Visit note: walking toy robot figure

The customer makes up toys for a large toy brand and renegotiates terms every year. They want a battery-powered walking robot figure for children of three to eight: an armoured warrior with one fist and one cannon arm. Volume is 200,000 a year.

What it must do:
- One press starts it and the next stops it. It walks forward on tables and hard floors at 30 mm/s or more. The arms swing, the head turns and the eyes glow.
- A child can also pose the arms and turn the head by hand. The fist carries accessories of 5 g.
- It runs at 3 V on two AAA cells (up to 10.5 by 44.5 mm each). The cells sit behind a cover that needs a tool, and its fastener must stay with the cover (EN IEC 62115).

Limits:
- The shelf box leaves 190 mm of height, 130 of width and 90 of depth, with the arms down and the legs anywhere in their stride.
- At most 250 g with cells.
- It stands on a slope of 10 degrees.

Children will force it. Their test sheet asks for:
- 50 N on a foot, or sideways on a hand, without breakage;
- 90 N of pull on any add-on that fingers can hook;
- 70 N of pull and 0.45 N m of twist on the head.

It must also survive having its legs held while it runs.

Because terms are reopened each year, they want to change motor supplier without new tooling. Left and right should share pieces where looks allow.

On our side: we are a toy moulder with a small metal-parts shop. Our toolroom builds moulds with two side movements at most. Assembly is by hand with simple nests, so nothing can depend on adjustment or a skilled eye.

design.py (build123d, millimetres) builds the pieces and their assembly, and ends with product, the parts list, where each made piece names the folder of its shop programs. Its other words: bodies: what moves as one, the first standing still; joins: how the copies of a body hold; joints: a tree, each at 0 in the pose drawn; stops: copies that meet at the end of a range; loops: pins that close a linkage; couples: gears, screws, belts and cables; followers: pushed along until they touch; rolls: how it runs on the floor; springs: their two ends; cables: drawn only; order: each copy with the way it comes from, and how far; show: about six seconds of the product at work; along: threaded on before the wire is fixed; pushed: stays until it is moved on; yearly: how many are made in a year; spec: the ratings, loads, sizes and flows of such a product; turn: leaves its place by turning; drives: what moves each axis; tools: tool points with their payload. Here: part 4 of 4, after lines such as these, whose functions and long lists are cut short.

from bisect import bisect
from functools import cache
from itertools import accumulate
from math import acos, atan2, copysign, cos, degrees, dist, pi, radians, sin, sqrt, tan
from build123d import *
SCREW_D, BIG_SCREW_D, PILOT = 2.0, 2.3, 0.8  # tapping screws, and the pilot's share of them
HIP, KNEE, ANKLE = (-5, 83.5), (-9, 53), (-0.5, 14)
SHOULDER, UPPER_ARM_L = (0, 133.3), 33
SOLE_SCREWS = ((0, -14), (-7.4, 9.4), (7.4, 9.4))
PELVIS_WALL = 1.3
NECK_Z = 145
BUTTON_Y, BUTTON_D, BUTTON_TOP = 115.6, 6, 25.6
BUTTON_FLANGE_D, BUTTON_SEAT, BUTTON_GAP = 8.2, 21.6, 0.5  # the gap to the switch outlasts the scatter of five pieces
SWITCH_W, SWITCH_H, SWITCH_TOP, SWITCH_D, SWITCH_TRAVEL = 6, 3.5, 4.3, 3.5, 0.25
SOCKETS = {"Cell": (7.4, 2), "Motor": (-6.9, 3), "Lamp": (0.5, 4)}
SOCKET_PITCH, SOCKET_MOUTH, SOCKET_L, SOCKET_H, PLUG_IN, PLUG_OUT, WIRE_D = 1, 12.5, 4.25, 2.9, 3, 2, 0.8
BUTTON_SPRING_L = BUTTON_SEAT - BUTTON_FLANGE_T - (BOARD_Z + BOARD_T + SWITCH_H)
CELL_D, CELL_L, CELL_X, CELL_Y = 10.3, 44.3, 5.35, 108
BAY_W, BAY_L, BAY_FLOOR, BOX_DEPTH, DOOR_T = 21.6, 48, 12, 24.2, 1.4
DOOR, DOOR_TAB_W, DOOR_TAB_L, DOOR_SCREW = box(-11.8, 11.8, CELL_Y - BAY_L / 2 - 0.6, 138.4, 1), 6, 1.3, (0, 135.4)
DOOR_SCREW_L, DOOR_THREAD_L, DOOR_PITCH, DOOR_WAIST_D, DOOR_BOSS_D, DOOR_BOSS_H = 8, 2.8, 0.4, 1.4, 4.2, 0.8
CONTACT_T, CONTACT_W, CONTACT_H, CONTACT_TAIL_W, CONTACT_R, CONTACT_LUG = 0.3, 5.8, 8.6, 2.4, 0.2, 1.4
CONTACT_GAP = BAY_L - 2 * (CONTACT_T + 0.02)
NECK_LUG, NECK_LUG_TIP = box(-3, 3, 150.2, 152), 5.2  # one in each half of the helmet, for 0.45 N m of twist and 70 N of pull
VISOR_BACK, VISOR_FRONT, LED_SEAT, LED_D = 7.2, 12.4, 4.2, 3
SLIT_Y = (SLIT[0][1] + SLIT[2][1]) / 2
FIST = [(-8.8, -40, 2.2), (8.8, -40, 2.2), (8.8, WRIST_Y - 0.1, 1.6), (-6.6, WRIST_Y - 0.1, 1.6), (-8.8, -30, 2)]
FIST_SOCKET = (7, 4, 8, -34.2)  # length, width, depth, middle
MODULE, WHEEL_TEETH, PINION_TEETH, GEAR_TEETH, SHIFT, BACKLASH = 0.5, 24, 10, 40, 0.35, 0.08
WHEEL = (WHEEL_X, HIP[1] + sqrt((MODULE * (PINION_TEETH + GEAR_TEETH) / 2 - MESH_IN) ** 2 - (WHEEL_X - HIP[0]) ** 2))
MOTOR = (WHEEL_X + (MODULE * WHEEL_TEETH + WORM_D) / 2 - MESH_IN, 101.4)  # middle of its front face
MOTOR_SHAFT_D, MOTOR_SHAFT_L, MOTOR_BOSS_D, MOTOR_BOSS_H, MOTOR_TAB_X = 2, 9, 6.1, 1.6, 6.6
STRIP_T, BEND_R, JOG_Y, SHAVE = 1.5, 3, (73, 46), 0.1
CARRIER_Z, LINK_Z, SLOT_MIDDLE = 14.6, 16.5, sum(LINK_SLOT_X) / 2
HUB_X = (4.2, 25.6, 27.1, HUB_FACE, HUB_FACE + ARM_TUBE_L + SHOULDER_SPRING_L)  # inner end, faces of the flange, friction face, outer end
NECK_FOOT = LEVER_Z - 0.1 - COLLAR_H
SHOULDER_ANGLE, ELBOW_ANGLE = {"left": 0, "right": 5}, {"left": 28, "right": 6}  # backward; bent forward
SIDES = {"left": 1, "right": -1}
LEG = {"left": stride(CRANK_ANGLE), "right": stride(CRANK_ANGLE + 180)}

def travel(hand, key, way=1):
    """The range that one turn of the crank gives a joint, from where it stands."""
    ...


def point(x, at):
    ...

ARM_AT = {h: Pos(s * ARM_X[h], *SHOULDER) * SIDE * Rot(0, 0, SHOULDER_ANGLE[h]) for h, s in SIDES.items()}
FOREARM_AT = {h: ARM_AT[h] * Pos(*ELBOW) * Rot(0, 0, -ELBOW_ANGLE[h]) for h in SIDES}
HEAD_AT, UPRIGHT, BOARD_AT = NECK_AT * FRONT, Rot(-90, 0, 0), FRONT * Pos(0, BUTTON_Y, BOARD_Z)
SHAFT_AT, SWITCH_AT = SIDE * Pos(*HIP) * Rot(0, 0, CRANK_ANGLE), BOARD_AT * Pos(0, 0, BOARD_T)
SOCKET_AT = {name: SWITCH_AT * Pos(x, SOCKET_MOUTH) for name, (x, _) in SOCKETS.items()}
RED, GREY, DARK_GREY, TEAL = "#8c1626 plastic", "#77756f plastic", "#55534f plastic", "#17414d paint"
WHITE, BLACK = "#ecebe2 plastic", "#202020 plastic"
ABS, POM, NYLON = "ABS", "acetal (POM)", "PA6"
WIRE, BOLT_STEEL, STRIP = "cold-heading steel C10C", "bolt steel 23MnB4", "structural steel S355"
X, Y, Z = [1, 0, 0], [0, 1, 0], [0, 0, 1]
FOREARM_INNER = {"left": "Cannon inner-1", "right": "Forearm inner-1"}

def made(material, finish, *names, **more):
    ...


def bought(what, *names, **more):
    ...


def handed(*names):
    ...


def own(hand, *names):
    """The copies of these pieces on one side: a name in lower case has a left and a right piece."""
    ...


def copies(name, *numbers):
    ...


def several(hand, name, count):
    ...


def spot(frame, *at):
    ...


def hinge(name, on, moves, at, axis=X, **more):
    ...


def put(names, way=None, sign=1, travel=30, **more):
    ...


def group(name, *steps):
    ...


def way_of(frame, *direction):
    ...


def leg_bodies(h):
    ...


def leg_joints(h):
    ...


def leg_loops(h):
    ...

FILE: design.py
def arm_joints(h):
    s = SIDES[h]
    return [hinge(f"{h} upright link", f"{h} carrier", f"{h} upright link", point(s * (CARRIER_Z + STRIP_T / 2), LEG[h]["stub"]), range=travel(h, "upright")),
            hinge(f"{h} swing", "frame", f"{h} hub", point(s * HUB_X[2], SHOULDER), range=travel(h, "hub")),
            hinge(f"{h} shoulder", f"{h} hub", f"{h} arm", point(s * HUB_X[3], SHOULDER), holds_by=own(h, "Shoulder spring", "arm inner")),
            hinge(f"{h} elbow", f"{h} arm", f"{h} forearm", spot(FOREARM_AT[h], 0, 0, 0), [-1, 0, 0], range=[ELBOW_STRAIGHT - ELBOW_ANGLE[h], ELBOW_BEND[h] - ELBOW_ANGLE[h]],
                  holds_by=[*own(h, "arm inner"), FOREARM_INNER[h]])]


def leg_steps(h):
    """A leg is built aside on its inner thigh, and then pushed onto the crankshaft."""
    s = SIDES[h]
    sole = group(f"{h} sole", put(own(h, "Sole")), put([f"@{h} toe"], Z), put([f"@{h} heel"], Z), put(own(h, "Pawl"), Z))
    return [group(f"{h} toe", put(own(h, "Toe roller")), put(own(h, "Tread"), X, -1), put(own(h, "Toe axle"), X)),
            group(f"{h} heel", put(own(h, "Heel roller")), put(own(h, "Heel axle"), X)), sole,
            group(f"{h} foot", put(own(h, "Foot")), put([f"@{h} sole"], Z, -1), put(several(h, "Sole screw", len(SOLE_SCREWS)), Z, -1), put(own(h, "carrier"), Z), put(own(h, "levelling link"), Z),
                  put(own(h, "Ankle pin", "Heel pin"), X, 1, 40)),
            group(f"{h} leg", put(own(h, "thigh inner")), put(own(h, "Crank"), X, s), put([f"@{h} foot"], X, s, 50), put(own(h, "thigh outer"), X, s),
                  put(own(h, "Hip washer"), X, s), put(own(h, "Hip screw"), X, s),
                  put(own(h, "shin inner"), X, -s), put(own(h, "shin outer"), X, s), put(own(h, "Shin screw"), X, -s),
                  put(own(h, "guard inner"), X, -s), put(own(h, "guard outer"), X, s), put(own(h, "Guard screw"), X, -s), put(own(h, "Upright link"), X, -s))]


def arm_steps(h, before, after):
    """An arm is built aside on its hub; some pieces go in before its outer half, and some after."""
    s = SIDES[h]
    return group(f"{h} arm", put(own(h, "shoulder hub")), put(own(h, "arm inner"), X, s), *(put(own(h, name), X, s) for name in ("Shoulder spring", "Hub washer", "Hub screw")),
                 *(put(name, X, s, 40) for name in before), put(own(h, "arm outer"), X, s), put(own(h, "Arm screw", "Elbow screw"), X, -s), *after)


def wire(colour, name, side, *way):
    """A lead along its way of (body, point, direction), down into the outermost contact on this side of its plug."""
    x, y, z = spot(SOCKET_AT[name], side * (SOCKETS[name][1] - 1) * SOCKET_PITCH / 2, PLUG_OUT, SOCKET_H / 2)
    return {"d": WIRE_D, "finish": f"{colour} plastic", "through": [*map(list, way), ["frame", [x, y, z + 1.5], [0, 0, -1]], ["frame", [x, y, z], [0, 0, -1]]]}


def battery_wire(colour, s):
    """From a terminal's tail, over the left hub; the plus terminal is the robot's right one."""
    lug, x = [s * CELL_X, BAY_FLOOR - PELVIS_WALL - CONTACT_T - WIRE_D / 2, CELL_Y + CONTACT_GAP / 2 - CONTACT_LUG / 2], 9 - s / 2
    start = [("frame", lug, Z)] if s > 0 else [("frame", lug, Z), ("frame", [0, 9.4, 136], X)]
    return wire(colour, "Cell", -s, *start, ("frame", [x, 4, 137.2], [0, -1, 0]), ("frame", [x, -6, 137.6], [0, -1, 0]), ("frame", [x - 1, -12, 136.4], [-0.2, -1, -0.6]))


def motor_wire(colour, s):
    tab = ("frame", [s * (MOTOR_TAB_X + 0.3), MOTOR[0], 128.7], [0, -1, 0])
    if s < 0:
        return wire(colour, "Motor", s, tab, ("frame", [-7.5, -8, 130.6], [0, -1, 1]), ("frame", [-7.9, -12.6, 134.2], [0, -1, 0]))
    return wire(colour, "Motor", s, tab, ("frame", [7.2, -8.5, 131], [0, -1, 1]), ("frame", [3.5, -12.4, 134], [-1, -0.2, 0]), ("frame", [-3, -13.6, 134.4], [-1, -0.4, 0]))

def lamp_wire(colour, s):
    """Its bow lets the head turn."""
    return wire(colour, "Lamp", s, ("head", spot(HEAD_AT, s * 1.27, SLIT_Y - 0.25, LED_SEAT - 3.7), [-s * 0.2, 0, -1]), ("head", spot(HEAD_AT, s * 0.5, NECK_LUG[0][1], 0), [0, 0, -1]),
                ("head", spot(HEAD_AT, s * 0.5, NECK_FOOT + 0.2, 0), [0, 0, -1]), ("frame", [s * 0.8 - 1, -3.6, 136.6], [0, -1, 0]), ("frame", [s * 1.2 - 1, -11.5, 138.6], [0, -1, 0]))


PAWL_RANGE, ELBOW_STRAIGHT, ELBOW_BEND = [-9, 1], -0.7, {"left": 90.7, "right": 89}
MOTOR_NAME, SWITCH_NAME = "brushed DC motor 130, 3 V, 7000 rpm loaded, knurled shaft", "tactile switch 6 x 6 x 4.3, surface mount, 1.6 N"
FACING = way_of(HEAD_AT, 0, 0, 1)

product = {
    "name": "Walking toy robot",
    "yearly": 200000,
    "pieces": {
        **made(ABS, RED, "Torso front", "Torso back", "Battery door", "Helmet front", "Helmet back", "Forearm outer", "Forearm inner", *handed("arm outer", "arm inner", "shin outer", "shin inner")),
        **made(ABS, GREY, "Neck", "Fist outer", "Fist inner", "Cannon outer", "Cannon inner", "Muzzle", *handed("thigh outer", "thigh inner")),
        **made(ABS, DARK_GREY, "Foot", "Sole"),
        **made(ABS, TEAL, "Crest", "Shoulder cap", *handed("guard outer", "guard inner")),
        **made(ABS, "#1e9fdc plastic", *handed("chest panel")),
        **made(ABS, "#b59a52 paint", "Belly plate"),
        **made(ABS, "#c9c9c9 paint", "Button"),
        **made("PC", "#3a1012 plastic", "Visor"),
        **made(ABS, BLACK, "Neck collar", *handed("gearcase")),
        **made(POM, WHITE, "Chest lever", flexible=True),
        **made(STRIP, "blackened steel", *handed("carrier", "levelling link")),
        **made(POM, WHITE, "Worm wheel", "Clutch hub", "Crank", "Pawl"),
        **made(POM, BLACK, "Upright link", "Toe roller", "Heel roller", *handed("shoulder hub")),
        **made(NYLON, WHITE, "Worm", "Output gear", "Clutch driver"),
        **made("TPE", "#3c3b39 rubber", "Tread"),
        **made(WIRE, "nickel", "Gear shaft", "Ankle pin", "Heel pin", "Toe axle", "Heel axle", "Headed pin"),
        **made(BOLT_STEEL, "blackened steel", "Crankshaft", "Shoulder rod"),
        **made("spring steel", "steel", "Clutch spring", "Shoulder spring", "Button spring"),
        **made("spring steel", "nickel", "Cell spring"),
        **made("steel DC01", "nickel", "Battery terminal", "Battery bridge", set=True),
        **made("FR4", "green", "Board"),
        **bought(MOTOR_NAME, "Motor", finish="zinc steel", material="steel", grams=16.6),
        **bought(MOTOR_NAME, "Motor shaft", finish="steel", material="steel", grams=0.3),
        **bought(SWITCH_NAME, "Switch", finish="black plastic", material="PA6", grams=0.25),
        **bought(SWITCH_NAME, "Switch plunger", finish="black plastic", material="PA6", grams=0.02),
        **bought("CELL AAA", "Cell", grams=11.5),  # alkaline
        **bought("LED 3", "Lamp", finish="red"),
        **{f"{name} socket": {"bought": f"socket JST SM0{ways}B-SRSS-TB, {ways} ways, 1 A", "finish": WHITE, "material": "PA6", "grams": 0.08} for name, (_, ways) in SOCKETS.items()},
        **{f"{name} plug": {"bought": f"plug JST SHR-0{ways}V-S, {ways} ways, 1 A, crimped on its leads", "finish": WHITE, "material": "PA6", "grams": 0.05} for name, (_, ways) in SOCKETS.items()},
        **bought("captive countersunk screw M2 x 8, cross recess, waist 1.4", "Door screw", finish="nickel", material="steel", grams=0.17,
                 threads=[{"male": True, "d": SCREW_D, "pitch": DOOR_PITCH, "from": [0, 0, DOOR_THREAD_L - DOOR_SCREW_L], "to": [0, 0, -DOOR_SCREW_L]}]),
        **bought("INSERT M2x3", "Door insert"),
        **bought("TAPPING 2x5", "Hip screw"),
        **bought("TAPPING 2x6", "Gearcase screw", "Sole screw", "Hub screw", "Helmet screw"),
        **bought("TAPPING 2x8", "Shin screw", "Arm screw", "Elbow screw", "Forearm screw"),
        **bought("TAPPING 2x12", "Guard screw"),
        **bought("TAPPING 2.3x8", "Torso screw"),
        **bought("ISO7089 M2.5", "Hip washer"),
        **bought("large washer DIN 9021 M2.5, 8 x 0.8", "Hub washer", finish="zinc steel", material="steel", grams=0.28),
        **bought("PVC sleeving 1.9 x 0.45", "Lead sleeve", finish="black plastic", material="PVC", grams=0.03),
    },
    "bodies": {
        "frame": ["Torso front-1"],
        "rotor": ["Motor shaft-1", "Worm-1"],
        "worm wheel": ["Worm wheel-1"],
        "crank": ["Crankshaft-1", "Output gear-1", "Clutch hub-1", "Clutch spring-1", "Clutch driver-1", *(c for h in SIDES for c in own(h, "Crank", "Hip washer", "Hip screw"))],
        **leg_bodies("left"), **leg_bodies("right"),
        "left arm": [*own("left", "arm outer", "arm inner", "Arm screw", "Elbow screw"), "Shoulder cap-1"],
        "right arm": [*own("right", "arm outer", "arm inner", "Arm screw", "Elbow screw"), "Crest-1"],
        "left forearm": ["Cannon outer-1", "Cannon inner-1", "Muzzle-1"],
        "right forearm": ["Forearm outer-1", "Forearm inner-1", "Forearm screw-1", "Fist outer-1", "Fist inner-1"],
        # Turned by hand, the neck slips in the chest lever until its wings meet the torso
        "head": ["Neck-1", "Chest lever-1", "Neck collar-1", "Lead sleeve-1", "Helmet front-1", "Helmet back-1", "Visor-1", "Lamp-1", *copies("Helmet screw", 1, 2)],
        "button": ["Button-1"],
        "plunger": ["Switch plunger-1"],
    },
    "joins": [
        ["Worm-1", "Motor shaft-1", "press"], ["Chest lever-1", "Neck-1", "clamp"],
        ["Switch-1", "Board-1", "solder"], ["Cell spring-1", "Battery terminal-1", "solder"], ["Cell spring-2", "Battery bridge-1", "solder"], ["Door insert-1", "Torso back-1", "press"],
        *(pair for name in SOCKETS for pair in ([f"{name} socket-1", "Board-1", "solder"], [f"{name} plug-1", f"{name} socket-1", "press"])),
        ["Neck collar-1", "Neck-1", "glue"], ["Lead sleeve-1", "Neck-1", "glue"], ["Lamp-1", "Visor-1", "glue"],
        ["Fist outer-1", "Fist inner-1", "glue"], ["Cannon outer-1", "Cannon inner-1", "glue"], ["Crest-1", "Right arm inner-1", "glue"],
        *([c, "Torso front-1", "glue"] for c in ("Left chest panel-1", "Right chest panel-1", "Belly plate-1")),
        # The tails of the contacts are bent over behind the floor of the bay
        *([c, "Torso back-1", "stake"] for c in ("Battery terminal-1", "Battery terminal-2", "Battery bridge-1")),
        *(pair for h in SIDES for pair in (
            [*own(h, "Crank"), "Crankshaft-1", "press"], [*own(h, "thigh outer", "thigh inner"), "glue"], [*own(h, "Tread", "Toe roller"), "press"],
            [*own(h, "Ankle pin", "Foot"), "press"], [*own(h, "Heel pin", "Foot"), "press"], *([c, *own(h, "gearcase"), "press"] for c in several(h, "Headed pin", 2)))),
    ],
    "joints": [
        hinge("crank", "frame", "crank", point(0, HIP)),
        hinge("worm wheel", "frame", "worm wheel", point(0, WHEEL)),
        hinge("rotor", "frame", "rotor", point(0, MOTOR), [0, 0, -1]),
        *leg_joints("left"), *leg_joints("right"),
        *arm_joints("left"), *arm_joints("right"),
        hinge("neck", "frame", "head", [0, 0, NECK_Z], Z, range=travel("left", "neck")),
        {"name": "button", "type": "slide", "on": "frame", "moves": "button", "at": [0, -BUTTON_SEAT, BUTTON_Y], "axis": Y, "range": [0, BUTTON_GAP + SWITCH_TRAVEL]},
        {"name": "plunger", "type": "slide", "on": "frame", "moves": "plunger", "at": spot(SWITCH_AT, 0, 0, SWITCH_H), "axis": Y, "range": [0, SWITCH_TRAVEL]},
    ],
    "loops": [*leg_loops("left"), *leg_loops("right")],
    "couples": [
        {"follows": "worm wheel", "drive": "crank", "ratio": -GEAR_TEETH / PINION_TEETH, "between": ["Worm wheel-1", "Output gear-1"]},
        {"follows": "rotor", "drive": "worm wheel", "ratio": WHEEL_TEETH, "between": ["Worm-1", "Worm wheel-1"]},
    ],
    "followers": [
        {"joint": "neck", "between": ["Chest lever-1", "Left shoulder hub-1"], "pushed": True},
        {"joint": "plunger", "between": ["Switch plunger-1", "Button-1"], "toward": -1},
        *({"joint": f"{h} pawl", "between": own(h, "Pawl", "Toe roller"), "toward": 1} for h in SIDES),
    ],
    "springs": [{"copy": "Button spring-1", "from": ["frame", spot(SWITCH_AT, 0, 0, SWITCH_H)], "to": ["button", spot(SWITCH_AT, 0, 0, SWITCH_H + BUTTON_SPRING_L)]}],
    "stops": [{"joint": f"{h} elbow", "at": angle - ELBOW_ANGLE[h], "between": [*own(h, "arm inner"), FOREARM_INNER[h]]} for h in SIDES for angle in (ELBOW_STRAIGHT, ELBOW_BEND[h])],
    # One rail: 3 V from two AAA cells in series, 0.4 A walking and 1 A stalled, by the red and black wires and the two-way plug to J1, and through the resettable fuse F1.
    # Motor: low-side MOSFET Q1 with freewheel diode D1, by the three-way plug in J2 and the white and blue wires.
    # Lamp: 10 mA from the timer U1 through R3, by the four-way plug in J3 and the yellow and green wires through the neck.
    # Button: switch SW1 on an input of U1: one press starts a walk, and the next one or its timer stops it.
    # Each pair of wires is soldered to its part on the bench, and is plugged in while the front of the torso is still off.
    "cables": [battery_wire("red", -1), battery_wire("black", 1), motor_wire("white", -1), motor_wire("blue", 1), lamp_wire("yellow", 1), lamp_wire("green", -1)],
    "drives": [{"joint": "crank", "by": ["Motor-1", "Motor shaft-1"], "rated": 0.03, "peak": 0.09, "speed": 440}],
    "tools": [{"on": "Fist inner-1", "at": spot(FOREARM_AT["right"], FIST[0][0] + FIST_SOCKET[2] / 2, FIST_SOCKET[3], 0), "payload_kg": 0.005}],
    # The pawls let the toe rollers turn only forward, so each foot stands still in turn while the other rolls
    "rolls": {"along": [0, -1, 0], "wheels": [wheel for h in SIDES for wheel in ([f"{h} toe roller", *own(h, "Tread")], [f"{h} heel roller", *own(h, "Heel roller")])]},
    "order": [
        group("motor", put(["Motor-1", "Motor shaft-1"]), put("Worm-1", Z, -1)),
        group("crankshaft", put("Crankshaft-1"), put("Clutch hub-1", X, -1), put("Output gear-1", X), put("Clutch spring-1", X, -1), put("Clutch driver-1", X, -1)),
        group("board", put("Board-1"), put(["Switch-1", "Switch plunger-1"], Y, -1), put([f"{name} socket-1" for name in SOCKETS], Y, -1)),
        put("Left gearcase-1"), put("@crankshaft", X, -1), put("Gear shaft-1", X, -1), put("Worm wheel-1", X, -1), put("@motor", X, -1), put("@board", X, -1),
        put("Right gearcase-1", X, -1), put(copies("Gearcase screw", 1, 2, 3), X, -1), put("Motor plug-1", Z),
        *leg_steps("left"), *leg_steps("right"),
        *(step for h, s in SIDES.items() for step in (put(f"@{h} leg", X, s, 40), put(several(h, "Headed pin", 2), X, s))),
        group("cannon", put("Cannon inner-1"), put("Muzzle-1", X), put("Cannon outer-1", X)),
        group("fist", put("Fist inner-1"), put("Fist outer-1", X, -1)),
        arm_steps("left", ["@cannon", "Shoulder cap-1"], []),
        arm_steps("right", ["Forearm inner-1"], [put("@fist", X, -1), put("Forearm outer-1", X, -1), put("Forearm screw-1", X), put("Crest-1", way_of(ARM_AT["right"], 0, 1, 0))]),
        put("Shoulder rod-1", X, -1, 80), *(put(f"@{h} arm", X, s, 45) for h, s in SIDES.items()),
        group("visor", put("Visor-1"), put("Lamp-1", FACING, -1)),
        group("head", put("Helmet front-1"), put("@visor", FACING, -1), put("Neck-1", FACING, -1), put("Helmet back-1", FACING, -1), put(copies("Helmet screw", 1, 2), FACING, -1),
              put("Chest lever-1", Z, -1), put("Neck collar-1", Z, -1), put("Lead sleeve-1", Z, -1)),
        put("@head", Z),  # a nest holds it until the shells close on its neck
        group("bridge", put("Battery bridge-1"), put("Cell spring-2", Z)), group("minus terminal", put("Battery terminal-1"), put("Cell spring-1", Z, -1)),
        group("back", put("Torso back-1"), put("Door insert-1", Y), put("Battery terminal-2", Y), put("@minus terminal", Y), put("@bridge", Y)),
        put("@back", Y, 1, 50), put(["Cell plug-1", "Lamp plug-1"], Z, travel=12),
        group("front", put("Torso front-1"), put(["Left chest panel-1", "Right chest panel-1", "Belly plate-1"], Y, -1), put("Button-1", Y), put("Button spring-1", Y)),
        put("@front", Y, -1, 50), put(copies("Torso screw", 1, 2, 3, 4, 5), Y), put(copies("Cell", 1, 2), Y),
        # The door hooks in by its tab and swings shut. The screw's thread runs right through the tapped lip, and on into the insert
        {"put": ["Battery door-1"], "turn": {"at": [0, BOX_DEPTH - DOOR_T, DOOR[0][1]], "axis": X, "angle": -6}, "path": [[0, 0.15, DOOR_TAB_L + 0.2], [0, 20, 0]]}, put("Door screw-1", Y),
    ],
    "show": [{"move": {"button": BUTTON_GAP + SWITCH_TRAVEL}, "seconds": 0.3}, {"light": True, "seconds": 0.2}, {"move": {"button": 0}, "seconds": 0.2},
             {"move": {"crank": 1080, "roll": 90}, "seconds": 3, "steady": True},
             {"move": {"left shoulder": -60, "right shoulder": -40, "right elbow": 70, "left elbow": 30}, "seconds": 1.2},
             {"move": {"crank": 1800, "roll": 150}, "seconds": 2, "steady": True}],
    "spec": {"grams": 215, "volts": 3},
}
